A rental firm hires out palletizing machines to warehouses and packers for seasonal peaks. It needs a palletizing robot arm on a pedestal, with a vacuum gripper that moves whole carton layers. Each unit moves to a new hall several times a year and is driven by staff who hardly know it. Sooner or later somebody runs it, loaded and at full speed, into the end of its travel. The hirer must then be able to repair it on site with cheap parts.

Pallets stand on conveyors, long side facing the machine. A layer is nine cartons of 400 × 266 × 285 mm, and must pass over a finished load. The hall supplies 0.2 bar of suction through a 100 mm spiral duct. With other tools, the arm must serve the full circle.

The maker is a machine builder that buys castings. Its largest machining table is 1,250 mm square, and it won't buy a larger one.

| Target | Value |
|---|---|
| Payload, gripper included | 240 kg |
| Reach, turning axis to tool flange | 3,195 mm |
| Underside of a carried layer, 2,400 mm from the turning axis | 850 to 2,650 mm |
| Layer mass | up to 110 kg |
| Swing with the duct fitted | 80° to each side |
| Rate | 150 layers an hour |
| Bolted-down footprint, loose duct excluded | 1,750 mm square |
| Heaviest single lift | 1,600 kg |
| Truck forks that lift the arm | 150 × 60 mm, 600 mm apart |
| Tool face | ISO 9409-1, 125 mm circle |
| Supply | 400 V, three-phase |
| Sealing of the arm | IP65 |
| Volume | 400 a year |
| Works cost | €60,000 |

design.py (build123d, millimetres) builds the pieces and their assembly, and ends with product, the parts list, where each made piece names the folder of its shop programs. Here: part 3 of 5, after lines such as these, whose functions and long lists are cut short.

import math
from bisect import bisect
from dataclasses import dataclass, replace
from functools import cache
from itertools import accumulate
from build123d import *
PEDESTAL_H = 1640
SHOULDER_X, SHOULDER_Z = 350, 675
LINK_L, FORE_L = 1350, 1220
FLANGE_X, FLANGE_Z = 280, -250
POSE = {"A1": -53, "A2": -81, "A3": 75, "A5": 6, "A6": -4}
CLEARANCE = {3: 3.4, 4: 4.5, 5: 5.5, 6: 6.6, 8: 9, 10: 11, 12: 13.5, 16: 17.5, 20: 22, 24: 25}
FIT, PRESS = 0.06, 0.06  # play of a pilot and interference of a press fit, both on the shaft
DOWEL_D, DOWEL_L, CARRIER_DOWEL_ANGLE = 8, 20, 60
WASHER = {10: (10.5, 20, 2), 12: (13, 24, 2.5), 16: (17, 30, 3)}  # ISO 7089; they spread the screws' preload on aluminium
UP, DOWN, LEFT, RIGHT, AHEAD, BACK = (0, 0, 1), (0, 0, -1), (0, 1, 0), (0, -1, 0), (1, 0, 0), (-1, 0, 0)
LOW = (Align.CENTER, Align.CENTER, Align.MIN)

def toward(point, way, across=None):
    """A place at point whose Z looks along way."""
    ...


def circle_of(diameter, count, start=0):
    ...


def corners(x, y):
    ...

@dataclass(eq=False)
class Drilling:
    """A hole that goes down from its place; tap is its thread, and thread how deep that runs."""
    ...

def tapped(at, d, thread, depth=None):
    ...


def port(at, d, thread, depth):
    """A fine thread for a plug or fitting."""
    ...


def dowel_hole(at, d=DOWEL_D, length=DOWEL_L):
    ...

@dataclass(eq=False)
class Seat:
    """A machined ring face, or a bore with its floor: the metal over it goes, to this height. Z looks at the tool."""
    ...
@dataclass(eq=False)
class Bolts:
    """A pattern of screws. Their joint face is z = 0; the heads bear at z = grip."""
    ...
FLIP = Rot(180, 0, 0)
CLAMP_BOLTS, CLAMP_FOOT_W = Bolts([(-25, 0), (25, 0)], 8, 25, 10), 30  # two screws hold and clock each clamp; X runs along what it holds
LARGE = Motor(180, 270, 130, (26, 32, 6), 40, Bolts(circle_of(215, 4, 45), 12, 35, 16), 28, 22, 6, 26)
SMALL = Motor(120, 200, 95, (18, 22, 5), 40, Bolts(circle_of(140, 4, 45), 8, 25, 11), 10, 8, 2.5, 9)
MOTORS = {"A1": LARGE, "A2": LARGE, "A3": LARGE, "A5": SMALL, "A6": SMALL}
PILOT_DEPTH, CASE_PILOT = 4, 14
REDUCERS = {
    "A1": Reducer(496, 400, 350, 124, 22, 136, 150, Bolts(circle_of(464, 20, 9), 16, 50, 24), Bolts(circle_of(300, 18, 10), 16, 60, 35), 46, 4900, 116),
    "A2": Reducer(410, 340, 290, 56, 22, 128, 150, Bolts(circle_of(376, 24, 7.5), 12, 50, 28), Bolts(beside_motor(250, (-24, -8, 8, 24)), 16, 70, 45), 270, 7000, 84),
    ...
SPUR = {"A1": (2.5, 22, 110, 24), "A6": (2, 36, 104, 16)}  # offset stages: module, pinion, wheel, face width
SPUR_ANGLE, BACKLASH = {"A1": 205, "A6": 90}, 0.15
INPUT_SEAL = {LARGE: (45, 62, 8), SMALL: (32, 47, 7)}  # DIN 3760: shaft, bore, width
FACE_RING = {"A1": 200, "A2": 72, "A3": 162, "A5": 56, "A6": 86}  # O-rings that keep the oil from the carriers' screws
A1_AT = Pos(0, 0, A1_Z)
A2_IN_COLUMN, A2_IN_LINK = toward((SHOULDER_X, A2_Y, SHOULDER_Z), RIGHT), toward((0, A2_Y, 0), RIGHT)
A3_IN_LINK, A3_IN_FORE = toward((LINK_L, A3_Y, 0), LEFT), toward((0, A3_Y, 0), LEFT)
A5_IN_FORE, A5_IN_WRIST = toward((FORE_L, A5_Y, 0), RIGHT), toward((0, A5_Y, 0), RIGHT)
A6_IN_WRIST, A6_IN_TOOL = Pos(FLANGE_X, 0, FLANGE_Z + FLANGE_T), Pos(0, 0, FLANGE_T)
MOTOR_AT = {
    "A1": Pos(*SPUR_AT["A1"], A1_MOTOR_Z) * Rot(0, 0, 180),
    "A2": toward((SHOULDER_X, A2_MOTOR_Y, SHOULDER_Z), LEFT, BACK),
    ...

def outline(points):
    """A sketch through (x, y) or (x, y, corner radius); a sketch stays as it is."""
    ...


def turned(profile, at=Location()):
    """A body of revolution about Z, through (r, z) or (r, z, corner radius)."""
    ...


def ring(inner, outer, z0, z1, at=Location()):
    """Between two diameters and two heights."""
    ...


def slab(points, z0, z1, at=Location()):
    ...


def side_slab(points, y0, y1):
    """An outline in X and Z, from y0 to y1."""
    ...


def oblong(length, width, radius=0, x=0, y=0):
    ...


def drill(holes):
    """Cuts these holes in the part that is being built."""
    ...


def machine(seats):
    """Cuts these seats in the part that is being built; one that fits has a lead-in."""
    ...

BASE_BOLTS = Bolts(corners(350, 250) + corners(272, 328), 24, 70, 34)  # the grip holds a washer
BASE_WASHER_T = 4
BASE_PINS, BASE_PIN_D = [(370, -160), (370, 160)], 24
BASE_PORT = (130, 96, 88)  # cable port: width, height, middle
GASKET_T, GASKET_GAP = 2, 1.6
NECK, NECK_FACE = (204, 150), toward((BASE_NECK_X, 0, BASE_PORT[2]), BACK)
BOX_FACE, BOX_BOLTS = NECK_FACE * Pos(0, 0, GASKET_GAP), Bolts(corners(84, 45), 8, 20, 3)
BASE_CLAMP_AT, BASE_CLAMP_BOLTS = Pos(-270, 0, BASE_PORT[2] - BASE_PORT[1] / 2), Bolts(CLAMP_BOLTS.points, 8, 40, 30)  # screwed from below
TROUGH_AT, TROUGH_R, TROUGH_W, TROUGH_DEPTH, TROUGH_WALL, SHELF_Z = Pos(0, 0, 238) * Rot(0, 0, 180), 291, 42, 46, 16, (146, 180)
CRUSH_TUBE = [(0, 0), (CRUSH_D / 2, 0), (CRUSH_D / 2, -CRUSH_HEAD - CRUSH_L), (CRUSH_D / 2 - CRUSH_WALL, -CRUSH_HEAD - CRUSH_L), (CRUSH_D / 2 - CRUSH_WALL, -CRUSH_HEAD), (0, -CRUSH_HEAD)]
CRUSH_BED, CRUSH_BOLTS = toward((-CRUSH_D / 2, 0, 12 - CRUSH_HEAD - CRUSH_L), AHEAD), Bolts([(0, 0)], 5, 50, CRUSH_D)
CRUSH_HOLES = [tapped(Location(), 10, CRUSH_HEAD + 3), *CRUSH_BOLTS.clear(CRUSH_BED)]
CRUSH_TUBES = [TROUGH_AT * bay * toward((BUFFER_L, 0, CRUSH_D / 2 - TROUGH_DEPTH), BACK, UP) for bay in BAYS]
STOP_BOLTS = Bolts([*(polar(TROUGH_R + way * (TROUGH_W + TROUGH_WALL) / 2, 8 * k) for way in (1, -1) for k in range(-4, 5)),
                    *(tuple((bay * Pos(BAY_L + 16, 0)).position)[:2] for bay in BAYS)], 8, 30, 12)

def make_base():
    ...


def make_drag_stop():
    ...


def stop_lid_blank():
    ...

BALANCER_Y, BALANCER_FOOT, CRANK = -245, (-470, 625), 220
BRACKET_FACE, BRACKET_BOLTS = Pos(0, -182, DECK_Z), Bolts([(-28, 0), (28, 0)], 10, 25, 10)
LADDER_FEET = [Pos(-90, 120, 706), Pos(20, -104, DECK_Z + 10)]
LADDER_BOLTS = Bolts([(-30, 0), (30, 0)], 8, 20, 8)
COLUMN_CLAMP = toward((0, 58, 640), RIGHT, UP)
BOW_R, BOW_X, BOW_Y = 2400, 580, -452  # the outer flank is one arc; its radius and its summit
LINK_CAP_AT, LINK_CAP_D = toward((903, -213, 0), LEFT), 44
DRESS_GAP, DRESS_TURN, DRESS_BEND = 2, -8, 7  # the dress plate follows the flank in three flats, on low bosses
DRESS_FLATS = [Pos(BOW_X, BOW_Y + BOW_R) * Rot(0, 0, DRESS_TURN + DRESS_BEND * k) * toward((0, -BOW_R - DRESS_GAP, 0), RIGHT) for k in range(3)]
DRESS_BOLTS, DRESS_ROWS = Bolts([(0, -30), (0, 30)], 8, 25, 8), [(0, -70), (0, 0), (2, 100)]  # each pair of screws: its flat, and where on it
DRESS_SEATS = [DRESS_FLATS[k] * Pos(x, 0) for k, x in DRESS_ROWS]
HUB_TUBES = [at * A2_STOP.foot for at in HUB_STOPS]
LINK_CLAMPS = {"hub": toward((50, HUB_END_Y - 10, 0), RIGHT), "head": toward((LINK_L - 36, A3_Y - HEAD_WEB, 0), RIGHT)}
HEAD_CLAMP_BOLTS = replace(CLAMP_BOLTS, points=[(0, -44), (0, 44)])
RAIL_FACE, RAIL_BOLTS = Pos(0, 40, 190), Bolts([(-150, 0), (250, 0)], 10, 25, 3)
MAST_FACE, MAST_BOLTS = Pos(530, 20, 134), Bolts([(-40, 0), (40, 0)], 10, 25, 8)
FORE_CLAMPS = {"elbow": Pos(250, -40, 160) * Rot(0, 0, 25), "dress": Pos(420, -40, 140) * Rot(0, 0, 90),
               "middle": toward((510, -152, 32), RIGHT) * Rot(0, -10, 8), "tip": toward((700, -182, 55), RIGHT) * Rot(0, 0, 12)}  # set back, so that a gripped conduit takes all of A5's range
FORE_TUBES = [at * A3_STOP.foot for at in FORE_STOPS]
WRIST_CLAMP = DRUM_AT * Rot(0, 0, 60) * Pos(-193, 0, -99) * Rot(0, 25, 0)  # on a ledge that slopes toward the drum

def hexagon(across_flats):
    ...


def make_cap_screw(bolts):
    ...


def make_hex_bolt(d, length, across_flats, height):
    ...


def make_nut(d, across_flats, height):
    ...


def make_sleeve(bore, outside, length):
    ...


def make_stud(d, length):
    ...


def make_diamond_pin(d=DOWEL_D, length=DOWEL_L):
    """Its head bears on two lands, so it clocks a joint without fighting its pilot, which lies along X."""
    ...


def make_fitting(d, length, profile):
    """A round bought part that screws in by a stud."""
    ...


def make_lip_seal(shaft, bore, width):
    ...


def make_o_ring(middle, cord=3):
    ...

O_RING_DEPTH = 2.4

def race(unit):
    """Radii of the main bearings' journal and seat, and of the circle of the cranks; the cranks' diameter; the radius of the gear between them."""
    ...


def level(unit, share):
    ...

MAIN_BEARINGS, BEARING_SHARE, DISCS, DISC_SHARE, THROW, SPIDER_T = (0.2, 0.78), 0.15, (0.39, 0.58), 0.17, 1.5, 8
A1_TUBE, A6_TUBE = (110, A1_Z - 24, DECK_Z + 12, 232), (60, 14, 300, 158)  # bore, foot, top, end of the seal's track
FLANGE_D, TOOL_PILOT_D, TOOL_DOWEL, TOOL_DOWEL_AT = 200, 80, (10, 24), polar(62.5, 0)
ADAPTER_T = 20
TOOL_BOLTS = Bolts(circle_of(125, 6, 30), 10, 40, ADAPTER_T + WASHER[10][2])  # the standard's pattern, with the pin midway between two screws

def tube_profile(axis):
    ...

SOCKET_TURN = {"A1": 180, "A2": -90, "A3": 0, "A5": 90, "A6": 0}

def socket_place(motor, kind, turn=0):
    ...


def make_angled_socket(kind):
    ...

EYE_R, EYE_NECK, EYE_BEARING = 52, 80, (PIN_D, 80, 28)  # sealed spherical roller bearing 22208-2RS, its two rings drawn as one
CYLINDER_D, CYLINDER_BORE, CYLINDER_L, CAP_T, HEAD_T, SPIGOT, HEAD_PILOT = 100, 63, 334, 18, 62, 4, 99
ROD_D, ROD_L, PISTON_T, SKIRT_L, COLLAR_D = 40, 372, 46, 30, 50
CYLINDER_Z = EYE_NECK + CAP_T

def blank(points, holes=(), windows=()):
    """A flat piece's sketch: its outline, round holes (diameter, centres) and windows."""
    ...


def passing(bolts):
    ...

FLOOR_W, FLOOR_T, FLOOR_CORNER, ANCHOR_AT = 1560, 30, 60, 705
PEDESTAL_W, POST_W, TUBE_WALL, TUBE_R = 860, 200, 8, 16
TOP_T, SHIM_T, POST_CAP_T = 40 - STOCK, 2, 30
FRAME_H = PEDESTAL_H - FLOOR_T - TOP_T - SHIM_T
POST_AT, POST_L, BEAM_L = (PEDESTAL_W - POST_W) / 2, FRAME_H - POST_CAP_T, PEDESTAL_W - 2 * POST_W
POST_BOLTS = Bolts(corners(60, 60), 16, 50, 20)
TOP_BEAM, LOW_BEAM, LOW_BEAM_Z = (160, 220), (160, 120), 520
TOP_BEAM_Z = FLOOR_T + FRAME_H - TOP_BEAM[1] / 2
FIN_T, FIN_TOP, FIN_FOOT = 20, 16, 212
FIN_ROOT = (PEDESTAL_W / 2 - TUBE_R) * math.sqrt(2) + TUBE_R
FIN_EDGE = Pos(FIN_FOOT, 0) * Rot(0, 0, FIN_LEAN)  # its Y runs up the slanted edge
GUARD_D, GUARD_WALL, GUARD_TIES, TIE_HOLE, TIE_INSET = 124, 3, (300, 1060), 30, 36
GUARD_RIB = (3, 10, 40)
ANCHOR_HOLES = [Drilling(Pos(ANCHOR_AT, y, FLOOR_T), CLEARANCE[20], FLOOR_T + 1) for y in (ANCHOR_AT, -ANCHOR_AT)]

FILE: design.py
FEED_D, FEED_WALL, FEED_X, FEED_Y, FEED_Z = 100, 3, 340, -60, 1210  # the middle of its clamp
FEED_LEG, FEED_R, FEED_BEND, FEED_SLOPE, FEED_TAIL = 150, 250, 90, 22, 20
STAY_T, STAY_R, STAY_W, STAY_ANGLE, STAY_L = 8, 12, (110, 56), 3, 280  # a strap that narrows toward the elbow
PIPE_CLAMP_BOLTS = replace(CLAMP_BOLTS, points=[(0, -84), (0, 84)])
PIPE_CLAMP = Pos(FEED_X, FEED_Y, TOP_BEAM_Z - TOP_BEAM[1] / 2) * FLIP
ON_FEED = Pos(FEED_X, FEED_Y, FEED_Z) * Rot(0, FEED_SLOPE, 0) * Pos(-FEED_TAIL, 0)
ON_STAY = ON_FEED * Pos(FEED_LEG, 0, -FEED_R) * Rot(0, STAY_ANGLE, 0) * toward((STAY_T / 2, 0, FEED_R), BACK, UP)
STAY_FACE, STAY_PLATE, STAY_BOLTS = toward((POST_AT + TOP_BEAM[0] / 2, 0, TOP_BEAM_Z - 10), AHEAD), oblong(300, 100, 6), Bolts([(x, 18) for x in (-100, 0, 100)], 12, 20, 8)
BEAM_AT = toward((POST_AT, BEAM_L / 2, TOP_BEAM_Z), RIGHT)
BEAM_HOLES = [*STAY_BOLTS.tapped(BEAM_AT.inverse() * STAY_FACE, TUBE_WALL), *PIPE_CLAMP_BOLTS.tapped(BEAM_AT.inverse() * PIPE_CLAMP, TUBE_WALL)]
POST_CAP_HOLES = POST_BOLTS.tapped(Pos(0, 0, POST_CAP_T), POST_CAP_T)
# A smooth pan under the top plate is the floor of A1's cable coil, and keeps it from the plate's cut edge
WELL_D, PAN_D, PAN_DEPTH, PAN_T, PAN_CORNER, PAN_LIP, PAN_FLANGE, PAN_DRAIN = 420, 390, 200, 2, 40, 10, 476, 12
PAN_BOLTS = Bolts(circle_of(452, 6), 6, 16, PAN_T)
PAN_HOLES = PAN_BOLTS.clear(Pos(0, 0, PAN_DEPTH - PAN_T))
TOP_SEATS = [Seat("counterbore", at, 0, 26, TOP_T - POST_BOLTS.grip) for x, y in corners(POST_AT, POST_AT) for at in POST_BOLTS.heads(Pos(x, y))]
TOP_HOLES = [*BASE_BOLTS.tapped(Pos(0, 0, TOP_T), TOP_T), *(Drilling(Pos(x, y, TOP_T), BASE_PIN_D, TOP_T + 2, reamed=True) for x, y in BASE_PINS),
             *(hole for x, y in corners(POST_AT, POST_AT) for hole in POST_BOLTS.clear(Pos(x, y))), *PAN_BOLTS.tapped(FLIP)]
LOCATING_PIN = [(0, -30), (BASE_PIN_D / 2 - 0.5, -30), ((BASE_PIN_D + PRESS) / 2, -28), ((BASE_PIN_D + PRESS) / 2, -1), ((BASE_PIN_D - FIT) / 2, 0), ((BASE_PIN_D - FIT) / 2, 16), (8, 26), (0, 26)]
PIN_FLATS = 14


def floor_blank():
    half, cut = FLOOR_W / 2, FLOOR_W / 2 - FLOOR_CORNER
    return blank([(0, -half), (cut, -half), (half, -cut), (half, cut), (cut, half), (0, half)])


def make_floor_plate():
    with BuildPart() as piece:  # two halves, butt welded, to suit the cutting table
        extrude(floor_blank(), FLOOR_T)
        drill(ANCHOR_HOLES)
    return piece.part


def top_blank():
    return blank(oblong(PEDESTAL_W, PEDESTAL_W, TUBE_R), [(WELL_D, [(0, 0)])])


def make_top_plate():
    with BuildPart() as piece:
        extrude(top_blank(), TOP_T)
        machine(TOP_SEATS)
        drill(TOP_HOLES)
    return piece.part


def post_cap_blank():
    return blank(oblong(POST_W, POST_W, TUBE_R))


def shim_blank():
    return blank(oblong(POST_W, POST_W, TUBE_R), [passing(POST_BOLTS)])


def stay_plate_blank():
    return blank(STAY_PLATE, [passing(STAY_BOLTS)])


def make_cable_pan():
    r, t, rim = PAN_D / 2, PAN_T, PAN_FLANGE / 2
    return make_turned([(PAN_DRAIN / 2, 0), (r, 0, PAN_CORNER), (r, PAN_DEPTH, PAN_LIP + t), (rim, PAN_DEPTH),
                        (rim, PAN_DEPTH - t), (r + t, PAN_DEPTH - t, PAN_LIP), (r + t, -t, PAN_CORNER + t), (PAN_DRAIN / 2, -t)], PAN_HOLES)


def make_box_tube(width, height, wall, radius, length, holes=()):
    with BuildPart() as piece:
        with BuildSketch():
            RectangleRounded(width, height, radius)
            RectangleRounded(width - 2 * wall, height - 2 * wall, radius - wall, mode=Mode.SUBTRACT)
        extrude(amount=length)
        if holes:
            drill(holes)
    return piece.part


def fin_blank():
    ties = [tuple((FIN_EDGE * Pos(-TIE_INSET, y)).position)[:2] for y in GUARD_TIES]
    return blank([(0, 0), (FIN_FOOT, 0), (FIN_TOP, FRAME_H), (0, FRAME_H)], [(TIE_HOLE, ties)])


def make_fin():
    with BuildPart() as piece:
        extrude(fin_blank(), FIN_T)
    return piece.part


def make_locating_pin(flattened):
    with BuildPart() as piece:
        add(turned(LOCATING_PIN))
        if flattened:
            with Locations([(0, way * (PIN_FLATS / 2 + 10)) for way in (1, -1)]):
                Box(30, 20, 30, align=LOW, mode=Mode.SUBTRACT)
    return piece.part


def swept_tube(points, radius, d, wall):
    with BuildPart() as solid:
        with BuildLine() as path:
            FilletPolyline(points, radius=radius)
        with BuildSketch(Plane(points[0], z_dir=Vector(points[1]) - Vector(points[0]))):
            Circle(d / 2)
            Circle(d / 2 - wall, mode=Mode.SUBTRACT)
        sweep(path=path.wire())
    return solid.part


FEED_END = Pos(FEED_LEG, 0, -FEED_R) * Rot(0, FEED_BEND, 0) * toward((FEED_LEG, 0, FEED_R), AHEAD)
STAY_BEND, STAY_KNEE = 90 + FEED_SLOPE + STAY_ANGLE, FEED_D / 2 + STAY_L
STAY_SHELF = (ON_STAY * Pos(STAY_KNEE, 0)).position.X - STAY_FACE.position.X - STAY_BOLTS.grip


def make_feed_elbow():
    corner = FEED_LEG + FEED_R * math.tan(math.radians(FEED_BEND / 2))
    return swept_tube([(0, 0, 0), (corner, 0, 0), tuple(FEED_END.position)], FEED_R, FEED_D, FEED_WALL)


def stay_blank(length):
    """Its narrow end is a saddle on the elbow."""
    side = [(0, STAY_W[1] / 2), (STAY_KNEE - 50, STAY_W[0] / 2), (length, STAY_W[0] / 2)]
    with BuildSketch() as sketch:
        add(blank([(x, -y) for x, y in side] + side[::-1], [(FEED_D, [(0, 0)])]))
        fillet(sketch.vertices().group_by(Axis.X)[0], 3)
    return sketch.sketch


def make_pipe_stay():
    """It stands square on the elbow, and is folded back to its plate on the front beam."""
    knee, inner = Pos(STAY_KNEE, 0) * Rot(0, 0, STAY_BEND), STAY_KNEE - STAY_T * math.tan(math.radians(STAY_BEND / 2))
    ends = [tuple((knee * Pos(STAY_SHELF, t)).position)[:2] for t in (0, STAY_T)]
    with BuildPart() as piece:
        add(side_slab([(0, 0), (STAY_KNEE, 0, STAY_R + STAY_T), *ends, (inner, STAY_T, STAY_R), (0, STAY_T)], -STAY_W[0] / 2, STAY_W[0] / 2))
        with BuildSketch():
            Rectangle(STAY_KNEE, STAY_W[0], align=(Align.MIN, Align.CENTER))
            add(stay_blank(STAY_KNEE), mode=Mode.SUBTRACT)
        extrude(amount=STAY_T, dir=UP, mode=Mode.SUBTRACT)
    return piece.part


def ribbed_duct(points, radius):
    height, width, pitch = GUARD_RIB
    with BuildPart() as piece:
        add(swept_tube(points, radius, GUARD_D - 2 * height, GUARD_WALL))
        with BuildLine() as path:
            FilletPolyline(points, radius=radius)
        line = path.wire()
        places = [Plane(line @ (s / line.length), UP, line % (s / line.length)).location for s in range(12, int(line.length) - width, pitch)]
        add([ring(GUARD_D - 2 * height - GUARD_WALL, GUARD_D, -width / 2, width / 2, at) for at in places])
    return piece.part


def make_edge_guard():
    """A length of red duct along a fin, which keeps the suction duct from chafing."""
    return ribbed_duct([(GUARD_D / 2, 128), (GUARD_D / 2, 1645), (GUARD_D / 2 - 80, 1820)], 260)


def make_floor_guard():
    return ribbed_duct([(-100, -660), (660, -690), (700, 0), (660, 690), (300, 680)], 150)


def make_guard_tie():
    with BuildPart() as piece:  # round the guard, and through the fin
        for grow, mode in ((1.5, Mode.ADD), (0, Mode.SUBTRACT)):
            with BuildSketch(Plane.XZ):
                with Locations((GUARD_D / 2, 0)):
                    Circle(GUARD_D / 2 + grow)
                with Locations((TIE_HOLE / 2 - 5 - TIE_INSET - grow, 0)):
                    Rectangle(TIE_INSET, FIN_T + 2 * grow, align=(Align.MIN, Align.CENTER))
            extrude(amount=4, both=True, mode=mode)
    return piece.part


# ---------------------------------------------------------------- junction box and resolver converter
BOX_T, BOX_BEND, BOX_W, BOX_Z, BOX_SLOPE = 3, 3, 400, (6, 335), 22
BOX_FRONT_X, BOX_TOP_X = BOX_FACE.position.X, -538
BOX_FLOOR_X = BOX_TOP_X - (BOX_Z[1] - BOX_Z[0] - BOX_T) * math.tan(math.radians(BOX_SLOPE))
SIDE_T, FRAME_T, PANEL_T, PANEL_H = 6, 6, 5, 352
ENTRY_D, TRUNK_D, INLET_HOLE = 63.5, 40, 20.5
BOX_SPACER = (8.4, 16, GASKET_GAP)  # washers in the gasket's holes set its squeeze, and let the screws and their earth lugs bear on metal
BOX_DRAIN_AT, BOX_DRAIN = Pos(-600, 120, BOX_Z[0]) * FLIP, (20, 9, [(13, 0), (13, 5), (11, 12, 3)])
GLAND_AT, GLAND = BOX_FACE * Pos(0, 0, BOX_T), (63, 14, 36)  # thread, its length, the body's length
PANEL_AT = toward(((BOX_TOP_X + BOX_FLOOR_X) / 2, 0, (sum(BOX_Z) + BOX_T) / 2), tuple(Vector(BACK).rotate(Axis.Y, BOX_SLOPE)), RIGHT)
PANEL_FACE, PANEL_OUT = PANEL_AT * Pos(0, 0, FRAME_T), PANEL_AT * Pos(0, 0, FRAME_T + GASKET_GAP + PANEL_T)
PANEL_BOLTS = Bolts(corners(182, 158) + [(0, 158), (0, -158), (182, 0), (-182, 0)], 5, 12, PANEL_T + GASKET_GAP)
PANEL_WINDOW = oblong(BOX_W - 64, PANEL_H - 64, 16)
MOTOR_INLET, INLET_BOLTS = (70, -70), Bolts(corners(88, 20), 5, 10, 5)
DATA_INLET, TOOL_INLET, EARTH_AT = (-110, 40), (100, 60), (-120, -90)
EARTH_STUD, EARTH_COLLAR = (30, 14), 5  # its threads outside and inside, and the collar between
CONVERTER, CONVERTER_WALL, CONVERTER_FLOOR = (240, 130, 36), 16, 10
CONVERTER_ON_SIDE = Pos(-494, 176) * Rot(0, 0, 90 - BOX_SLOPE)
CONVERTER_AT = toward((0, -BOX_W / 2, 0), RIGHT) * CONVERTER_ON_SIDE
CONVERTER_BOLTS = Bolts(corners(111, 56), 5, 45, CONVERTER[2] + GASKET_GAP)
CONVERTER_OUTLINE = oblong(*CONVERTER[:2], 10)
CONVERTER_WINDOW = oblong(CONVERTER[0] - 2 * CONVERTER_WALL, CONVERTER[1] - 2 * CONVERTER_WALL, 10)
BOARD, BOARD_SPACER = (190, 90, 1.6), 6
BOARD_BOLTS = Bolts([(x, y) for x in (-89, 0, 89) for y in (-39, 39)], 3, 12, BOARD[2] + BOARD_SPACER)
TRAY_FLOOR = Pos(0, 0, CONVERTER_FLOOR)
TRAY_AT = CONVERTER_AT * Pos(0, 0, CONVERTER_BOLTS.grip) * FLIP
TRAY_HOLES = [*BOARD_BOLTS.tapped(TRAY_FLOOR), *(Drilling(Pos(x, y, CONVERTER[2]), CLEARANCE[5], CONVERTER[2] + 1) for x, y in CONVERTER_BOLTS.points)]


def shifted(points, at):
    return [(*tuple((at * Pos(*p[:2])).position)[:2], *p[2:]) for p in points]


def make_box_shell():
    (z0, z1), front, t = BOX_Z, BOX_FRONT_X, BOX_T
    with BuildPart() as piece:
        add(side_slab([(BOX_FLOOR_X, z0), (front, z0, BOX_BEND + t), (front, z1, BOX_BEND + t), (BOX_TOP_X, z1), (BOX_TOP_X, z1 - t), (front - t, z1 - t, BOX_BEND),
                       (front - t, z0 + t, BOX_BEND), (BOX_FLOOR_X, z0 + t)], -BOX_W / 2, BOX_W / 2))
        add([ring(0, ENTRY_D, 0, t, BOX_FACE), ring(0, INLET_HOLE, -t, 0, BOX_DRAIN_AT)], mode=Mode.SUBTRACT)
        drill(BOX_BOLTS.clear(BOX_FACE))
    return piece.part


def box_side_blank(windowed):
    z0, z1, front = BOX_Z[0] + BOX_T, BOX_Z[1] - BOX_T, BOX_FRONT_X - BOX_T
    top = BOX_TOP_X - BOX_T * math.tan(math.radians(BOX_SLOPE))
    return blank([(BOX_FLOOR_X, z0), (front, z0, 4), (front, z1, 4), (top, z1)], windows=[shifted(CONVERTER_WINDOW, CONVERTER_ON_SIDE)] * windowed)


SIDE_HOLES = CONVERTER_BOLTS.tapped(Pos(0, 0, SIDE_T) * CONVERTER_ON_SIDE, SIDE_T)
FRAME_HOLES = PANEL_BOLTS.tapped(Pos(0, 0, FRAME_T), FRAME_T)
PANEL_HOLES = INLET_BOLTS.tapped(Pos(*MOTOR_INLET, PANEL_T), PANEL_T)


def frame_blank():
    return blank(oblong(BOX_W, PANEL_H, 4), windows=[PANEL_WINDOW])


def panel_blank():
    return blank(oblong(BOX_W - 8, PANEL_H - 8, 8), [passing(PANEL_BOLTS), (INLET_HOLE, [DATA_INLET, TOOL_INLET]), (8.5, [EARTH_AT])], [oblong(152, 44, 3, *MOTOR_INLET)])


def panel_gasket_blank():
    return blank(oblong(BOX_W - 8, PANEL_H - 8, 8), [passing(PANEL_BOLTS)], [PANEL_WINDOW])


def gasket_blank():
    return blank(CONVERTER_OUTLINE, [passing(CONVERTER_BOLTS)], [CONVERTER_WINDOW])


def box_gasket_blank():
    return blank(oblong(*NECK, 14), [(BOX_SPACER[1], BOX_BOLTS.points)], [oblong(*BASE_PORT[:2], 20)])


def make_earth_bolt():
    with BuildPart() as piece:  # the seal lies in the collar's face, and the lugs on its back
        add(make_hex_bolt(8, EARTH_STUD[0], 19, EARTH_COLLAR))
        add(Pos(0, 0, EARTH_COLLAR) * FLIP * make_stud(8, EARTH_STUD[1]))
    return piece.part


def make_plate(sketch, thickness, holes=()):
    with BuildPart() as piece:
        extrude(sketch, thickness, dir=UP)
        if holes:
            drill(holes)
    return piece.part


def make_converter_box():
    with BuildPart() as piece:
        extrude(outline(CONVERTER_OUTLINE), CONVERTER[2])
        add(slab(CONVERTER_WINDOW, CONVERTER_FLOOR, CONVERTER[2]), mode=Mode.SUBTRACT)
        drill(TRAY_HOLES)
    return piece.part


def make_converter_board():
    return make_plate(blank(oblong(*BOARD[:2]), [(3.2, BOARD_BOLTS.points)]), BOARD[2])


def make_grommet(bore, hole, wall):
    a, b, lip = bore / 2, 0.515 * hole, 0.56 * hole
    return make_turned([(a, -3, 2), (lip, -3, 1), (lip, 0), (b, 0), (b, wall), (lip, wall), (lip, wall + 3, 1), (a, wall + 3, 2)])


def make_entry_gland():
    d, stud, length = GLAND
    with BuildPart() as piece:  # its insert has a slit hole for each cable, drawn as one bore
        add(make_fitting(d, stud, [(33, 0), (33, 14), (36, 14), (36, length, 8)]))
        extrude(outline(hexagon(70)), 8)
        Hole(TRUNK_D / 2)
    return piece.part


def make_motor_inlet():
    with BuildPart() as piece:
        extrude(blank(oblong(192, 56, 6), [passing(INLET_BOLTS)]), INLET_BOLTS.grip)
        add(slab(oblong(160, 54, 6), 0, 34))
        add(slab(oblong(150, 42, 4), -18, 0))
        add(slab(oblong(148, 42, 3), 16, 34), mode=Mode.SUBTRACT)
    return piece.part


ROUND_INLET = (20, 24, [(15, 0), (15, 4), (8, 4), (8, 22)])
DATA_COUPLER = (20, 24, [(15, 0), (15, 4), (11.5, 4), (11.5, 30)])  # M17, so that the tool's M12 plugs fit neither of its ends

# ---------------------------------------------------------------- cable and duct supports
DUCT_D, DUCT_WALL, CUFF_R, CUFF_L, CUFF_GRIP, BAND_W = 104, 3, 63, 110, 30, 20
FEED_COUPLING_L, LONG_SWIVEL, SHORT_SWIVEL, BAND_PITCH, SWIVEL_WEB = 210, (220, 3), (120, 2), 64, 10  # the swivels: length and bands
CLAMPS = {  # bore, height of its middle, tilt of the bore
    "Column clamp": (TRUNK_D, 58, 0), "Base clamp": (TRUNK_D, BASE_PORT[1] / 2, 0), "Trunk clamp": (74, 66, 0), "Hub clamp": (48, 96, 0), "Head clamp": (48, 148, 25),
    "Arm clamp": (48, 56, 0), "Side clamp": (56, 84, 0), "Wrist clamp": (56, 50, 0), "Dress clamp": (74, 140, -14),
    "Pipe clamp": (2 * CUFF_R, round(PIPE_CLAMP.position.Z - FEED_Z), FEED_SLOPE), "Swivel clamp": (2 * CUFF_R, 84, 0), "Duct guide": (DUCT_D + 12, 80, 0), "Duct ring": (DUCT_D, 80, 0)}
CLAMP_FEET = dict.fromkeys(CLAMPS, CLAMP_BOLTS) | {"Head clamp": HEAD_CLAMP_BOLTS, "Pipe clamp": PIPE_CLAMP_BOLTS}
CLAMP_PLATE_T = 10  # welded under the clamps on the ladder, the outrigger and the rail's arm
CLAMP_PLATE_HOLES = CLAMP_BOLTS.tapped(Pos(0, 0, CLAMP_PLATE_T), CLAMP_PLATE_T)
BRACKET_CLAMPS = {"rear": (-470, -230), "inner": (-140, -228), "outer": (-140, -348)}
BRACKET_HOLES = [hole for x, y in BRACKET_CLAMPS.values() for hole in CLAMP_BOLTS.tapped(Pos(x, y, BRACKET_BOLTS.grip), BRACKET_BOLTS.grip)]
DRESS_W, DRESS_T, DRESS_R, DRESS_ENDS = 100, DRESS_BOLTS.grip, 12, (-86, 246)  # its ends lie on the first and the last flat
DRESS_KNEE = (BOW_R + DRESS_GAP) * math.tan(math.radians(DRESS_BEND / 2))
DRESS_CLAMP = DRESS_FLATS[2] * Pos(204, 0, DRESS_T)
DRESS_HOLES = [*(hole for at in DRESS_SEATS for hole in DRESS_BOLTS.clear(DRESS_FLATS[1].inverse() * at)), *CLAMP_BOLTS.tapped(DRESS_FLATS[1].inverse() * DRESS_CLAMP, DRESS_T)]
# The outrigger: a bar on the dress plate, and on it a slotted plate, whose slanted edge carries the duct's long swivel. Its X runs along the link arm, and its Y toward it.
OUTRIGGER_BAR, OUTRIGGER_L, OUTRIGGER_T, OUTRIGGER_SLANT = (20, 40), 430, 8, 30
OUTRIGGER_AT = Pos((DRESS_FLATS[0] * Pos(-35, 0, DRESS_T)).position)
OUTRIGGER_EDGE = Pos(150, -OUTRIGGER_L) * Rot(0, 0, OUTRIGGER_SLANT)
OUTRIGGER_SLOT, OUTRIGGER_SLOTS = (26, 12), [(36, -398), (116, -398), (206, -368), (284, -324)]
OUTRIGGER_CLAMP, SWIVEL_SEAT = Pos(52, -262, -OUTRIGGER_T / 2) * FLIP, OUTRIGGER_EDGE * toward((52, 0, 0), RIGHT) * Rot(0, 0, 30)
OUTRIGGER_HOLES = CLAMP_BOLTS.tapped(Pos(0, 0, OUTRIGGER_T / 2) * OUTRIGGER_CLAMP, OUTRIGGER_T)
RAIL_X, RAIL_W = (-560, 300), 30
RAIL_SECTION = (RAIL_W, RAIL_W, RAIL_BOLTS.grip, 5)
RAIL_AT = RAIL_FACE * toward((RAIL_X[0], 0, RAIL_W / 2), AHEAD)
RAIL_HOLES = [Drilling(RAIL_AT.inverse() * RAIL_FACE * Pos(x, y, RAIL_W), d, depth) for d, depth in ((CLEARANCE[RAIL_BOLTS.d], RAIL_W + 1), (18, 6)) for x, y in RAIL_BOLTS.points]
RAIL_ARM, RAIL_ARM_L, RAIL_ARM_LEAN = (25, 2), 290, 33  # a tube that holds the duct clear of the A3 motor
RAIL_ARM_AT = RAIL_FACE * toward((200, RAIL_W / 2, RAIL_W / 2), LEFT) * Rot(0, 0, -26) * Rot(0, RAIL_ARM_LEAN, 0)
RAIL_RING = RAIL_ARM_AT * Pos(0, 0, RAIL_ARM_L + CLAMP_PLATE_T) * Rot(0, 0, -40)
MAST_T, MAST_BEND, MAST_Y, MAST_H, MAST_TAB, MAST_LIP = MAST_BOLTS.grip, 15, 44, 410, (162, -38), 22
TAB_HALF = 34
MAST_WEB = [(-60, 0), (60, 0), (60, 40), (44, 250, 30), (MAST_TAB[0] + TAB_HALF, MAST_H - 50, 20), (MAST_TAB[0] + TAB_HALF, MAST_H), (MAST_TAB[0] - TAB_HALF, MAST_H),
            (MAST_TAB[0] - TAB_HALF, MAST_H - 42), (4, 262, 40), (-60, 40)]
MAST_RING = Pos(*MAST_TAB, MAST_H) * Rot(0, 0, -40)
FORE_SWIVEL = Plane((1013, -268, 431), z_dir=(8, -3, -5)).location
MAST_COUPLER = toward((0, MAST_Y, 90), RIGHT)
MAST_HOLES = [*CLAMP_BOLTS.tapped(MAST_RING, MAST_T), port(MAST_COUPLER, 16, MAST_T + 4, MAST_T + 8)]
COUPLER = (16, 20, [(10, 0), (10, 5), (7.5, 5), (7.5, 18)])

LADDER_LEAN, LADDER_TUBE, LADDER_TOP, RUNG_W, RUNG_T, RUNG_PITCH = 7, 25, 580, 20, 14, 125
LADDER_SECTION = (LADDER_TUBE, LADDER_TUBE, 2, 4)
LADDER_SPAN = LADDER_FEET[1].position - LADDER_FEET[0].position
LADDER_YAW = math.degrees(math.atan2(LADDER_SPAN.Y, LADDER_SPAN.X) + math.acos(LADDER_SPAN.Z * math.tan(math.radians(LADDER_LEAN)) / math.hypot(LADDER_SPAN.X, LADDER_SPAN.Y)))
LADDER_AT = LADDER_FEET[0] * Pos(0, 0, LADDER_BOLTS.grip) * Rot(0, 0, LADDER_YAW) * Rot(0, LADDER_LEAN, 0)
LONG_FOOT = (LADDER_AT.inverse() * LADDER_FEET[1] * Pos(0, 0, LADDER_BOLTS.grip)).position
RAIL_LENGTHS, RUNG_L = (LADDER_TOP, round(LADDER_TOP - LONG_FOOT.Z)), -LONG_FOOT.Y - LADDER_TUBE
LADDER_RING = Pos(0, LONG_FOOT.Y / 2, LADDER_TOP) * Rot(0, 0, 35)


def clamp_eye(name):
    """The middle of a clamp's ring; Z runs along what it holds."""
    _, height, tilt = CLAMPS[name]
    return Pos(0, 0, height) * Rot(0, 90 - tilt, 0)


def clamp_foot(bolts=CLAMP_BOLTS):
    with BuildSketch() as sketch:
        SlotCenterPoint((0, 0), Vector(bolts.points[1]) - Vector(bolts.points[1]).normalized() * 3, CLAMP_FOOT_W)
    return sketch.sketch


def make_clamp(name):
    r, bolts = CLAMPS[name][0] / 2, CLAMP_FEET[name]
    foot = (clamp_eye(name) * Pos(r + 5, 0)).position
    with BuildPart() as piece:
        extrude(clamp_foot(bolts), bolts.grip, dir=UP)
        with Locations(bolts.points):
            Hole((bolts.d if name == "Base clamp" else CLEARANCE[bolts.d]) / 2)
        add(side_slab([(-9, 3), (9, 3), (foot.X + 9, foot.Z + 4), (foot.X - 9, foot.Z + 4)], -9, 9))
        add(ring(0, 2 * r + 8, -40, 40, clamp_eye(name)), mode=Mode.SUBTRACT)
        add(turned([(r, -15, 3), (r + 9, -15), (r + 9, 15), (r, 15, 3)], clamp_eye(name) * Rot(0, 0, 180)))
    return piece.part


def make_round_bar(d, length, holes=()):
    with BuildPart() as piece:
        Cylinder(d / 2, length, align=LOW)
        if holes:
            drill(holes)
    return piece.part


def bracket_blank():
    return blank([(48, 16, 10), (-50, 16, 10), (-190, -170, 60), (-600, -190, 20), (-600, -270, 20), (-220, -290, 60), (-180, -385, 20), (-90, -385, 20), (48, -30, 30)], [passing(BRACKET_BOLTS)])


def make_dress_plate():
    def face(z, radius):
        ends = [(DRESS_FLATS[1].inverse() * flat * Pos(x, 0, z)).position for flat, x in zip(DRESS_FLATS[::2], DRESS_ENDS)]
        knee = DRESS_KNEE + z * math.tan(math.radians(DRESS_BEND / 2))
        return [(ends[0].X, ends[0].Z), (-knee, z, radius), (knee, z, radius), (ends[1].X, ends[1].Z)]

    with BuildPart() as piece:
        add(side_slab(face(0, DRESS_R) + face(DRESS_T, DRESS_R + DRESS_T)[::-1], -DRESS_W / 2, DRESS_W / 2))
        fillet([edge for edge in piece.edges() if abs(edge.length - DRESS_T) < 0.01], 8)
        drill(DRESS_HOLES)
    return piece.part


def make_mitred(section, length, lean):
    """A bar or tube whose foot is sawn on the slant."""
    with BuildPart() as piece:
        extrude(Pos(0, 0, -20) * section, length + 20, dir=UP)
        split(bisect_by=Plane(Rot(0, -lean, 0)))
    return piece.part


def tube_section(d, wall):
    with BuildSketch() as sketch:
        Circle(d / 2)
        Circle(d / 2 - wall, mode=Mode.SUBTRACT)
    return sketch.sketch


def outrigger_blank():
    foot, (low, high) = OUTRIGGER_BAR[0] / 2, ((OUTRIGGER_EDGE * Pos(x, 0)).position for x in (0, 240))
    with BuildSketch() as sketch:
        add(outline([(foot, -OUTRIGGER_L), (low.X, low.Y, 20), (high.X, high.Y, 60), (410, -300, 12), (410, -232, 12), (foot + 26, -224, 20), (foot + 8, -140), (foot, -140)]))
        with Locations(OUTRIGGER_SLOTS):
            SlotOverall(*OUTRIGGER_SLOT, rotation=90, mode=Mode.SUBTRACT)
    return sketch.sketch


def ladder_foot_blank():
    return blank(oblong(88, 40, 8), [passing(LADDER_BOLTS)])


def make_ladder_rail(length):
    with BuildPart() as piece:
        add(Pos(0, 0, -10) * make_box_tube(*LADDER_SECTION, length + 10))
        split(bisect_by=Plane(Rot(0, -LADDER_LEAN, 0)))
    return piece.part


def make_duct_mast():
    t, r, tab = MAST_T, MAST_BEND, MAST_TAB[1] - TAB_HALF
    with BuildPart() as piece:
        add(slab([(-MAST_LIP, 0), (MAST_Y + t, 0, r + t), (MAST_Y + t, MAST_H, r + t), (tab, MAST_H), (tab, MAST_H - t), (MAST_Y, MAST_H - t, r), (MAST_Y, t, r), (-MAST_LIP, t)], -100, 200, Plane.YZ.location))
        add(side_slab(MAST_WEB, -100, 100), mode=Mode.INTERSECT)
        drill([*MAST_BOLTS.clear(Location()), *MAST_HOLES])
    return piece.part


def make_swivel_cuff(length=CUFF_L, depth=CUFF_GRIP):
    grip = FEED_D / 2 - 1.2  # stretched over the pipe
    with BuildPart() as piece:
        add(turned([(grip, 0), (CUFF_R - 2, 0), (CUFF_R, 4), (CUFF_R, length - 16), (CUFF_R - 4, length), (DUCT_D / 2, length), (DUCT_D / 2, depth), (grip, depth)]))
        add(ring(2 * CUFF_R - 6, 2 * CUFF_R, 46, 54), mode=Mode.SUBTRACT)
    return piece.part


def make_swivel(length):
    """A duct screws into each end, up to the web."""
    grip = DUCT_D / 2 - 0.3
    half = [(CUFF_R, length / 2 - 10), (CUFF_R - 4, length / 2), (grip, length / 2), (grip, SWIVEL_WEB), (grip - DUCT_WALL, SWIVEL_WEB)]
    return make_turned(half + [(r, -z) for r, z in half[::-1]])


def band_places(count):
    return [Pos(0, 0, BAND_PITCH * (k - (count - 1) / 2) - BAND_W / 2) for k in range(count)]


def make_cuff_band():
    with BuildPart() as piece:
        add(ring(2 * CUFF_R - 0.6, 2 * CUFF_R + 1, 0, BAND_W))
        add(ring(0, 12, -20, 20, toward((0, -CUFF_R - 6, BAND_W / 2), AHEAD)))  # its bolt
    return piece.part


def make_forearm_duct():
    """The stretch that the forearm's two rings hold still; drawn smooth"""
    straights = [(RAIL_RING * clamp_eye("Duct ring"), -20, 20), (MAST_FACE * MAST_RING * clamp_eye("Duct ring"), -20, 20), (FORE_SWIVEL, -SHORT_SWIVEL[0] / 2, -SWIVEL_WEB)]
    with BuildPart() as piece:
        with BuildLine() as path:
            lines = [Line(*((at * Pos(0, 0, z)).position for z in ends)) for at, *ends in straights]
            for a, b in zip(lines, lines[1:]):
                reach = (b @ 0 - a @ 1).length / 3
                Bezier(a @ 1, a @ 1 + (a % 1) * reach, b @ 0 - (b % 0) * reach, b @ 0)
        sweep(Plane(lines[0] @ 0, z_dir=lines[0] % 0) * tube_section(DUCT_D, DUCT_WALL), path.wire())
    return piece.part


# ---------------------------------------------------------------- layer gripper
ADAPTER_WALL, CARRIER_Z, CARRIER_T, CHAMBER_Z = 10, -198, 25, -225
CHAMBER, SKIN_T, FRAME_TUBE = (860, 1260), 5, 40
FRAME_SECTION = (FRAME_TUBE, FRAME_TUBE, 3, 4)
SUCTION_Z = CHAMBER_Z - 2 * SKIN_T - FRAME_TUBE
FOAM, CELL_D, VALVE_D = (830, 1230, 25), 80, 16
FOAM_SQUEEZE = 7
CELLS = [(133 * (i - 2.5), 133 * (j - 4)) for i in range(6) for j in range(9)]
HANGERS = [(x, y) for x in (-266, 266) for y in (-466, -140, 140, 466)]
HANGER_BOLTS = Bolts(HANGERS, 10, 120, 100)
# The chamber rides up on its guides when it settles on a layer. Only a short land centres each guide in its dry-running bush while the chamber hangs;
# below it the guide is waisted, so that one side can rise by the whole float while the other still hangs.
FLOAT, GUIDE_D, GUIDE_LAND, GUIDE_WAIST, GUIDE_BORE, GUIDE_SPIGOT = CARRIER_Z - CHAMBER_Z, 20, 18.6, 17, 10.5, 14
BUSH_D, BUSH_L, BUSH_FLANGE, HANGER_BUFFER = 23, 16.5, (30, 1.5), (GUIDE_LAND - 0.6, 30, 4)
GUIDE_L = FLOAT + CARRIER_T + BUSH_FLANGE[1] + HANGER_BUFFER[2]
HANGER_GUIDE = [(GUIDE_BORE / 2, -4), (GUIDE_SPIGOT / 2 - 0.5, -4), ((GUIDE_SPIGOT - FIT) / 2, -3.5), ((GUIDE_SPIGOT - FIT) / 2, 0), (GUIDE_D / 2, 0), (GUIDE_D / 2, 2), (GUIDE_WAIST / 2, 7),
                (GUIDE_WAIST / 2, GUIDE_L - 16), (GUIDE_LAND / 2, GUIDE_L - 10), (GUIDE_LAND / 2, GUIDE_L - 2), (GUIDE_LAND / 2 - 0.5, GUIDE_L), (GUIDE_BORE / 2, GUIDE_L)]
HANGER_BUSH = [(GUIDE_D / 2, BUSH_FLANGE[1] - BUSH_L), (BUSH_D / 2 - 0.4, BUSH_FLANGE[1] - BUSH_L), (BUSH_D / 2 + PRESS, BUSH_FLANGE[1] - BUSH_L + 1), (BUSH_D / 2 + PRESS, 0),
               (BUSH_FLANGE[0] / 2, 0), (BUSH_FLANGE[0] / 2, BUSH_FLANGE[1]), (GUIDE_D / 2, BUSH_FLANGE[1])]
HANGER_CAP = [(5.5, 0), (16, 0), (16, 54), (15, 55), (9, 55), (9, HANGER_BOLTS.grip - GUIDE_L), (5.5, HANGER_BOLTS.grip - GUIDE_L)]
PIPE_AT, PIPE_L = (100, -426), 506
# The bosses keep the plates apart against 0.2 bar of vacuum, and stand so close that the lid hardly bends.
BOSS_PLACES = [(133 * k, y) for k in range(-2, 3) for y in (-466, -303, -140, 0, 140, 303, 466) if math.dist((133 * k, y), PIPE_AT) > FEED_D and (133 * k, y) not in HANGERS]
BOSS_D, BOSS_HOLES = 35, [tapped(Pos(0, 0, FRAME_TUBE), 10, 20)]
RELEASE_AT, SWITCH_AT, DIAL_AT = (356, 368), (350, 274), (350, -322)
TIE_X, ADAPTER_PORT = 200, Drilling(toward((FLANGE_D / 2, 0, 26), AHEAD), 22, ADAPTER_WALL + 4)
RELEASE_SOCKET, SWITCH_SOCKET = toward((-28, -28, 62), (-1, -1, 0), UP), toward((0, -30, 60), RIGHT)
VENT_BOLTS, VENT_D = Bolts([(0, -42), (0, 42)], 5, 10, 5), 40
ADAPTER_PROFILE = [(30, -ADAPTER_T), (FLANGE_D / 2, -ADAPTER_T), (FLANGE_D / 2, -1), (FLANGE_D / 2 - 1, 0), ((TOOL_PILOT_D - FIT) / 2, 0), ((TOOL_PILOT_D - FIT) / 2, 4), (39, 5), (30, 5)]
ADAPTER_HOLES = [*TOOL_BOLTS.clear(FLIP), dowel_hole(Pos(*TOOL_DOWEL_AT), *TOOL_DOWEL)]
ADAPTER_L = -ADAPTER_T - CARRIER_Z - CARRIER_T
VACUUM_SWITCH = (10, 5, [(10, 0), (10, 16), (24, 16), (24, 78, 4)])
VACUUM_DIAL = (10, 5, [(9, 0), (9, 34), (40, 34, 4), (40, 62, 4)])
CARTON = (399, 266, 285)
CARTONS = [Pos(x * CARTON[0] / 2, CARTON[1] * k - CARTON[0] / 2) for x in (1, -1) for k in (-1, 0, 1)] + [Pos(CARTON[1] * k, CARTON[0]) * Rot(0, 0, 90) for k in (-1, 0, 1)]

def make_adapter_tube():
    with BuildPart() as piece:
        Cylinder(FLANGE_D / 2, ADAPTER_L, align=LOW)
        Hole(FLANGE_D / 2 - ADAPTER_WALL)
        drill([ADAPTER_PORT])
    return piece.part


def carrier_blank():
    side = [(300, 500, 16), (232, 500, 16), (232, 210, 40), (130, 130, 40)]
    half = side + [(-x, y, r) for x, y, r in side[::-1]]
    return blank(half + [(-x, -y, r) for x, y, r in half], [(170, [(0, 0)])])


def lid_blank():
    return blank(oblong(*CHAMBER, 4), [(FEED_D + 0.4, [PIPE_AT]), (VENT_D, [RELEASE_AT])])


CARRIER_HOLES = [*(Drilling(Pos(x, y, CARRIER_T), BUSH_D, CARRIER_T + 2, reamed=True) for x, y in HANGERS), *(Drilling(Pos(TIE_X, y, CARRIER_T), 20, CARRIER_T + 1) for y in (-18, 18))]
LID_HOLES = [*VENT_BOLTS.tapped(Pos(*RELEASE_AT, SKIN_T), SKIN_T), *(port(Pos(x, y, SKIN_T), 10, SKIN_T + 3, SKIN_T + 6) for x, y in (SWITCH_AT, DIAL_AT)),
             *(Drilling(Pos(x, y, SKIN_T), GUIDE_SPIGOT, SKIN_T + 1, reamed=True) for x, y in HANGERS)]


def suction_blank():
    return blank(oblong(*CHAMBER, 4), [(VALVE_D, CELLS)])


def foam_blank():
    return blank(oblong(*FOAM[:2], 10), [(CELL_D, CELLS)])


def frame_vents(length):
    return [Drilling(toward((FRAME_TUBE / 2, 0, length / 2 + z), AHEAD), 6, 4) for z in (-215, 215)]


def make_frame_tube(length):
    """Mitred at both ends; length is that of its middle line, and +X is its outer side."""
    with BuildPart() as piece:
        add(Pos(0, 0, -FRAME_TUBE) * make_box_tube(*FRAME_SECTION, length + 2 * FRAME_TUBE))
        split(bisect_by=Plane((0, 0, 0), z_dir=(1, 0, 1)))
        split(bisect_by=Plane((0, 0, length), z_dir=(1, 0, -1)))
        drill(frame_vents(length))
    return piece.part


def make_turned(profile, holes=()):
    with BuildPart() as piece:
        revolve(Plane.XZ * outline(profile), Axis.Z)
        if holes:
            drill(holes)
    return piece.part


def make_core_cap():
    r = LINK_CAP_D / 2 + 1
    return make_turned([(0, 3), (r + 3, 3, 2), (r + 3, 0), (r, 0), (r, -12, 2), (r - 7, -12), (r - 7, 0), (0, 0)])


def make_flow_valve():
    stem, barb, top = VALVE_D / 2 - 0.2, VALVE_D / 2 + 0.6, SKIN_T + 2.2
    return make_turned([(2, 0), (11, 0), (11, 2), (stem, 2), (stem, top), (barb, top), (7.2, 14), (6.4, 14), (6.4, 2), (2, 2)])


def make_vacuum_switch():
    with BuildPart() as piece:
        add(make_fitting(*VACUUM_SWITCH))
        add(ring(0, 9, -12, 0, SWITCH_SOCKET))
    return piece.part


def make_carton_layer():
    with BuildPart() as carton:
        Box(*CARTON, align=LOW)
        chamfer(carton.edges(), 5)
    with BuildPart() as piece:  # nine cartons, close together, as one
        add([at * carton.part for at in CARTONS])
    return piece.part


def make_release_valve():
    with BuildPart() as piece:
        extrude(blank(oblong(60, 100, 20), [passing(VENT_BOLTS)]), VENT_BOLTS.grip)
        add(turned([(0, 0), (28, 0), (28, 14), (35, 22), (35, 80, 26), (0, 80)]))
        add(ring(0, 9, -12, 0, RELEASE_SOCKET))
        Cylinder(VENT_D / 2, 30, align=LOW, mode=Mode.SUBTRACT)
    return piece.part


# ---------------------------------------------------------------- places
ON_BASE = Pos(0, 0, PEDESTAL_H)
ON_COLUMN = ON_BASE * Rot(0, 0, POSE["A1"])
ON_LINK = ON_COLUMN * Pos(SHOULDER_X, 0, SHOULDER_Z) * Rot(0, POSE["A2"], 0)
ON_FORE = ON_LINK * Pos(LINK_L, 0, 0) * Rot(0, POSE["A3"], 0)
ON_WRIST = ON_FORE * Pos(FORE_L, 0, 0) * Rot(0, POSE["A5"], 0)
ON_TOOL = ON_WRIST * Pos(FLANGE_X, 0, FLANGE_Z) * Rot(0, 0, POSE["A6"])
CASE = {"A1": ON_COLUMN * A1_AT, "A2": ON_LINK * A2_IN_LINK, "A3": ON_FORE * A3_IN_FORE, "A5": ON_FORE * A5_IN_FORE, "A6": ON_WRIST * A6_IN_WRIST}
CARRIER = {"A1": ON_BASE * A1_AT, "A2": ON_COLUMN * A2_IN_COLUMN, "A3": ON_LINK * A3_IN_LINK, "A5": ON_WRIST * A5_IN_WRIST, "A6": ON_TOOL * A6_IN_TOOL}
MOTOR = {axis: on * MOTOR_AT[axis] for axis, on in zip(POSE, (ON_COLUMN, ON_COLUMN, ON_FORE, ON_WRIST, ON_WRIST))}
LARGE_MOTORS, SMALL_MOTORS = ([MOTOR[axis] for axis in POSE if MOTORS[axis] is size] for size in (LARGE, SMALL))
MESH = {axis: CASE[axis] * Rot(0, 0, SPUR_ANGLE[axis] + 180 / SPUR[axis][2]) for axis in SPUR}  # a gap faces the pinion
ROTOR = MOTOR | {axis: MOTOR[axis] * Rot(0, 0, SPUR_ANGLE[axis]) for axis in SPUR}  # a tooth faces the wheel
INPUT_SEAL_AT = {axis: MOTOR[axis] * Pos(0, 0, -PILOT_DEPTH - INPUT_SEAL[MOTORS[axis]][2] - 4) for axis in POSE}
ON_DRAG = ON_BASE * TROUGH_AT * Pos(0, 0, -TROUGH_DEPTH)
A2_TUBES, A3_TUBES = [ON_LINK * at for at in HUB_TUBES], [ON_FORE * at for at in FORE_TUBES]

TAIL_EYE = (ON_COLUMN * Pos(BALANCER_FOOT[0], BALANCER_Y, BALANCER_FOOT[1])).position
CRANK_EYE = (ON_LINK * Pos(0, BALANCER_Y, CRANK)).position
CROSSWISE, PULL = ON_COLUMN.y_axis.direction, (CRANK_EYE - TAIL_EYE).normalized()
ON_CYLINDER = Plane(TAIL_EYE, PULL.cross(CROSSWISE), PULL).location
ON_HEAD = ON_CYLINDER * Pos(0, 0, CYLINDER_Z + CYLINDER_L)
ON_ROD = Plane(CRANK_EYE, PULL.cross(CROSSWISE), PULL).location * Pos(0, 0, -EYE_NECK - ROD_L)
ON_PISTON = ON_ROD * Pos(0, 0, SPIGOT - PISTON_T)
EYES = [Plane(TAIL_EYE, PULL, -CROSSWISE).location, Plane(CRANK_EYE, -PULL, CROSSWISE).location]

SIDES = [Rot(0, 0, 90 * k) for k in range(4)]
FINS = [Rot(0, 0, 90 * k - 45) * toward((FIN_ROOT, 0, FLOOR_T), RIGHT) for k in range(4)]
ON_BRACKET = {name: ON_COLUMN * BRACKET_FACE * Pos(x, y, BRACKET_BOLTS.grip) for name, (x, y) in BRACKET_CLAMPS.items()}
ON_OUTRIGGER = ON_LINK * OUTRIGGER_AT
ON_LADDER, ON_TRAY, ON_PANEL, ON_MAST = ON_COLUMN * LADDER_AT, ON_BASE * TRAY_AT, ON_BASE * PANEL_OUT, ON_FORE * MAST_FACE
ON_LID, ON_LAYER = ON_TOOL * Pos(0, 0, CHAMBER_Z), ON_TOOL * Pos(0, 0, SUCTION_Z - FOAM[2] + FOAM_SQUEEZE)
SQUEEZED = Pos(0, 0, (GASKET_GAP - GASKET_T) / 2)
CLAMP_PLATES = [ON_LADDER * LADDER_RING, ON_OUTRIGGER * SWIVEL_SEAT, ON_FORE * RAIL_RING * Pos(0, 0, -CLAMP_PLATE_T)]
POST_TOPS = [side * Pos(POST_AT, -POST_AT, FLOOR_T + FRAME_H) for side in SIDES]
EARTH_INSIDE = ON_PANEL * Pos(*EARTH_AT, -PANEL_T - EARTH_COLLAR)
CLAMP_PLACES = {
    "Base clamp": [ON_BASE * BASE_CLAMP_AT],
    "Column clamp": [ON_COLUMN * COLUMN_CLAMP],
    "Trunk clamp": [ON_BRACKET["outer"], ON_OUTRIGGER * OUTRIGGER_CLAMP, ON_FORE * FORE_CLAMPS["dress"]],
    "Dress clamp": [ON_LINK * DRESS_CLAMP],
    "Hub clamp": [ON_LINK * LINK_CLAMPS["hub"]],
    "Head clamp": [ON_LINK * LINK_CLAMPS["head"]],
    "Arm clamp": [ON_BRACKET["rear"], ON_BRACKET["inner"], ON_FORE * FORE_CLAMPS["elbow"]],
    "Side clamp": [ON_FORE * FORE_CLAMPS["middle"], ON_FORE * FORE_CLAMPS["tip"]],
    "Wrist clamp": [ON_WRIST * WRIST_CLAMP],
    "Pipe clamp": [PIPE_CLAMP],
    "Swivel clamp": [CLAMP_PLATES[1] * Pos(0, 0, CLAMP_PLATE_T)],
    "Duct guide": [CLAMP_PLATES[0] * Pos(0, 0, CLAMP_PLATE_T)],
    "Duct ring": [ON_FORE * RAIL_RING, ON_MAST * MAST_RING],
}
SCREWED_CLAMPS = {f"{name}-{k}": CLAMP_FEET[name].heads(at) for name, places in CLAMP_PLACES.items() if name != "Base clamp" for k, at in enumerate(places, 1)}


def eye(name, k=1, ahead=0):
    """The middle of a clamp's ring, or a place on its axis."""
    return CLAMP_PLACES[name][k - 1] * clamp_eye(name) * Pos(0, 0, ahead)


def heading(frame, point, way):
    return frame * Plane(point, z_dir=way).location


CUFFS = [ON_LID * Pos(*PIPE_AT, PIPE_L - SKIN_T - CUFF_GRIP), ON_FEED * FEED_END * Pos(0, 0, -CUFF_GRIP)]
FEED_COUPLING = ON_FEED * toward((FEED_LEG, 0, 0), BACK)
SWIVELS = [eye("Swivel clamp", 1, -BAND_PITCH / 2) * Rot(0, 0, 180), ON_FORE * FORE_SWIVEL]
BANDS = [*(at * Pos(0, 0, 7) for at in CUFFS), *(at * band for at, (_, count) in zip(SWIVELS, (LONG_SWIVEL, SHORT_SWIVEL)) for band in band_places(count))]


def each(places, piece):
    return [at * piece for at in places]


def under(frame, places):
    return [frame * at for at in places]


def screws(bolts, *faces):
    return each([at for face in faces for at in bolts.heads(face)], make_cap_screw(bolts))


def washers(bolts, face):
    return each(bolts.heads(face * Pos(0, 0, -WASHER[bolts.d][2])), make_sleeve(*WASHER[bolts.d]))


def diamond_pins(places):
    return each([at * Pos(0, 0, -DOWEL_L / 2) for at in places], make_diamond_pin())


def case_screws(axis):
    return screws(REDUCERS[axis].case_bolts, CASE[axis] * REDUCERS[axis].case_face)


def carrier_screws(axis):
    return screws(REDUCERS[axis].carrier_bolts, CARRIER[axis] * FLIP)


def output_seal(axis):
    unit = REDUCERS[axis]
    return CASE[axis] * Pos(0, 0, level(unit, MAIN_BEARINGS[0]) - 1) * FLIP * make_lip_seal(unit.carrier_d, 2 * race(unit)[1], level(unit, MAIN_BEARINGS[0]) - 7)


def case_o_ring(axis):
    return CASE[axis] * Pos(0, 0, REDUCERS[axis].seat + 7) * make_o_ring(REDUCERS[axis].body_d - O_RING_DEPTH)


def face_o_ring(axis):
    return CARRIER[axis] * Pos(0, 0, O_RING_DEPTH / 2) * make_o_ring(FACE_RING[axis])


def socket_at(axis, kind):
    return MOTOR[axis] * socket_place(MOTORS[axis], kind, SOCKET_TURN[axis])


def sockets(motor, kind):
    return each([socket_at(axis, kind) for axis in POSE if MOTORS[axis] is motor], make_angled_socket(kind))


def frame_tubes(turns, across, along):
    return each([ON_LID * Rot(0, 0, turn) * toward(((across - FRAME_TUBE) / 2, (FRAME_TUBE - along) / 2, -SKIN_T - FRAME_TUBE / 2), LEFT) for turn in turns], make_frame_tube(along - FRAME_TUBE))


if __name__ == "__main__":
    assembly = Compound(children=[
        *each(SIDES[::2], make_floor_plate()),  # Floor plate
        *each([side * Pos(POST_AT, -POST_AT, FLOOR_T) for side in SIDES], make_box_tube(POST_W, POST_W, TUBE_WALL, TUBE_R, POST_L)),  # Post
        *each([at * Pos(0, 0, -POST_CAP_T) for at in POST_TOPS], make_plate(post_cap_blank(), POST_CAP_T, POST_CAP_HOLES)),  # Post cap
        BEAM_AT * make_box_tube(*TOP_BEAM, TUBE_WALL, TUBE_R, BEAM_L, BEAM_HOLES),  # Front beam-1
        *each([side * BEAM_AT for side in SIDES[1:]], make_box_tube(*TOP_BEAM, TUBE_WALL, TUBE_R, BEAM_L)),  # Top beam
        *each([side * toward((POST_AT, BEAM_L / 2, LOW_BEAM_Z), RIGHT) for side in SIDES], make_box_tube(*LOW_BEAM, TUBE_WALL, TUBE_R, BEAM_L)),  # Low beam
        *each([fin * Pos(0, 0, -FIN_T / 2) for fin in FINS], make_fin()),  # Fin
        ON_BASE * Pos(0, 0, -TOP_T) * make_top_plate(),  # Top plate-1
        *each(POST_TOPS, make_plate(shim_blank(), SHIM_T)),  # Post shim
        *screws(POST_BOLTS, *(at * Pos(0, 0, SHIM_T) for at in POST_TOPS)),  # Post screw
        ON_BASE * Pos(0, 0, -TOP_T - PAN_DEPTH) * make_cable_pan(),  # Cable pan-1
        *screws(PAN_BOLTS, ON_BASE * Pos(0, 0, -TOP_T) * FLIP),  # Pan screw
        *each([Pos(x, y, FLOOR_T + 70) for x, y in corners(ANCHOR_AT, ANCHOR_AT)], make_stud(20, FLOOR_T + 70)),  # Anchor rod
        *each([Pos(x, y, FLOOR_T) for x, y in corners(ANCHOR_AT, ANCHOR_AT)], make_sleeve(21, 60, 4)),  # Anchor washer
        *each([Pos(x, y, FLOOR_T + 4) for x, y in corners(ANCHOR_AT, ANCHOR_AT)], make_nut(20, 30, 18)),  # Anchor nut
        ON_BASE * Pos(*BASE_PINS[0]) * make_locating_pin(False),  # Round locating pin-1
        ON_BASE * Pos(*BASE_PINS[1]) * make_locating_pin(True),  # Flat locating pin-1
        ON_FEED * make_feed_elbow(),  # Feed elbow-1
        FEED_COUPLING * make_swivel_cuff(FEED_COUPLING_L, FEED_LEG),  # Feed coupling-1
        ON_STAY * make_pipe_stay(),  # Pipe stay-1
        STAY_FACE * make_plate(stay_plate_blank(), STAY_BOLTS.grip),  # Stay plate-1
        *screws(STAY_BOLTS, STAY_FACE),  # Stay screw
        *each([fin * FIN_EDGE for fin in FINS[:2]], make_edge_guard()),  # Edge guard
        *each([fin * FIN_EDGE * Pos(0, y) for fin in FINS[:2] for y in GUARD_TIES], make_guard_tie()),  # Guard tie
        Pos(0, 0, FLOOR_T + GUARD_D / 2) * make_floor_guard(),  # Floor guard-1

        ON_BASE * make_base(),  # Base-1
        *each(BASE_BOLTS.heads(ON_BASE), make_hex_bolt(BASE_BOLTS.d, BASE_BOLTS.length, 36, 15)),  # Base bolt
        *each(BASE_BOLTS.heads(ON_BASE * Pos(0, 0, -BASE_WASHER_T)), make_sleeve(25, 44, BASE_WASHER_T)),  # Base washer
        ON_BASE * Pos(0, 0, A1_TUBE[1]) * make_turned(tube_profile("A1")),  # Base cable tube-1
        ON_DRAG * make_drag_stop(),  # Drag stop-1
        *each(under(ON_BASE, CRUSH_TUBES), make_turned(CRUSH_TUBE, CRUSH_HOLES)),  # Crush tube
        *screws(CRUSH_BOLTS, *(ON_BASE * tube * CRUSH_BED for tube in CRUSH_TUBES)),  # Crush tube screw
        ON_BASE * TROUGH_AT * make_plate(stop_lid_blank(), STOP_BOLTS.grip, STOP_BOLTS.clear(Location())),  # Stop lid-1
        *screws(STOP_BOLTS, ON_BASE * TROUGH_AT),  # Stop screw
        ON_BASE * NECK_FACE * SQUEEZED * make_plate(box_gasket_blank(), GASKET_T),  # Box gasket-1
        *each([ON_BASE * NECK_FACE * Pos(x, y) for x, y in BOX_BOLTS.points], make_sleeve(*BOX_SPACER)),  # Box washer
        ON_BASE * make_box_shell(),  # Box shell-1
        ON_BASE * toward((0, BOX_W / 2, 0), RIGHT) * make_plate(box_side_blank(False), SIDE_T),  # Box side-1
        ON_BASE * toward((0, SIDE_T - BOX_W / 2, 0), RIGHT) * make_plate(box_side_blank(True), SIDE_T, SIDE_HOLES),  # Box window side-1
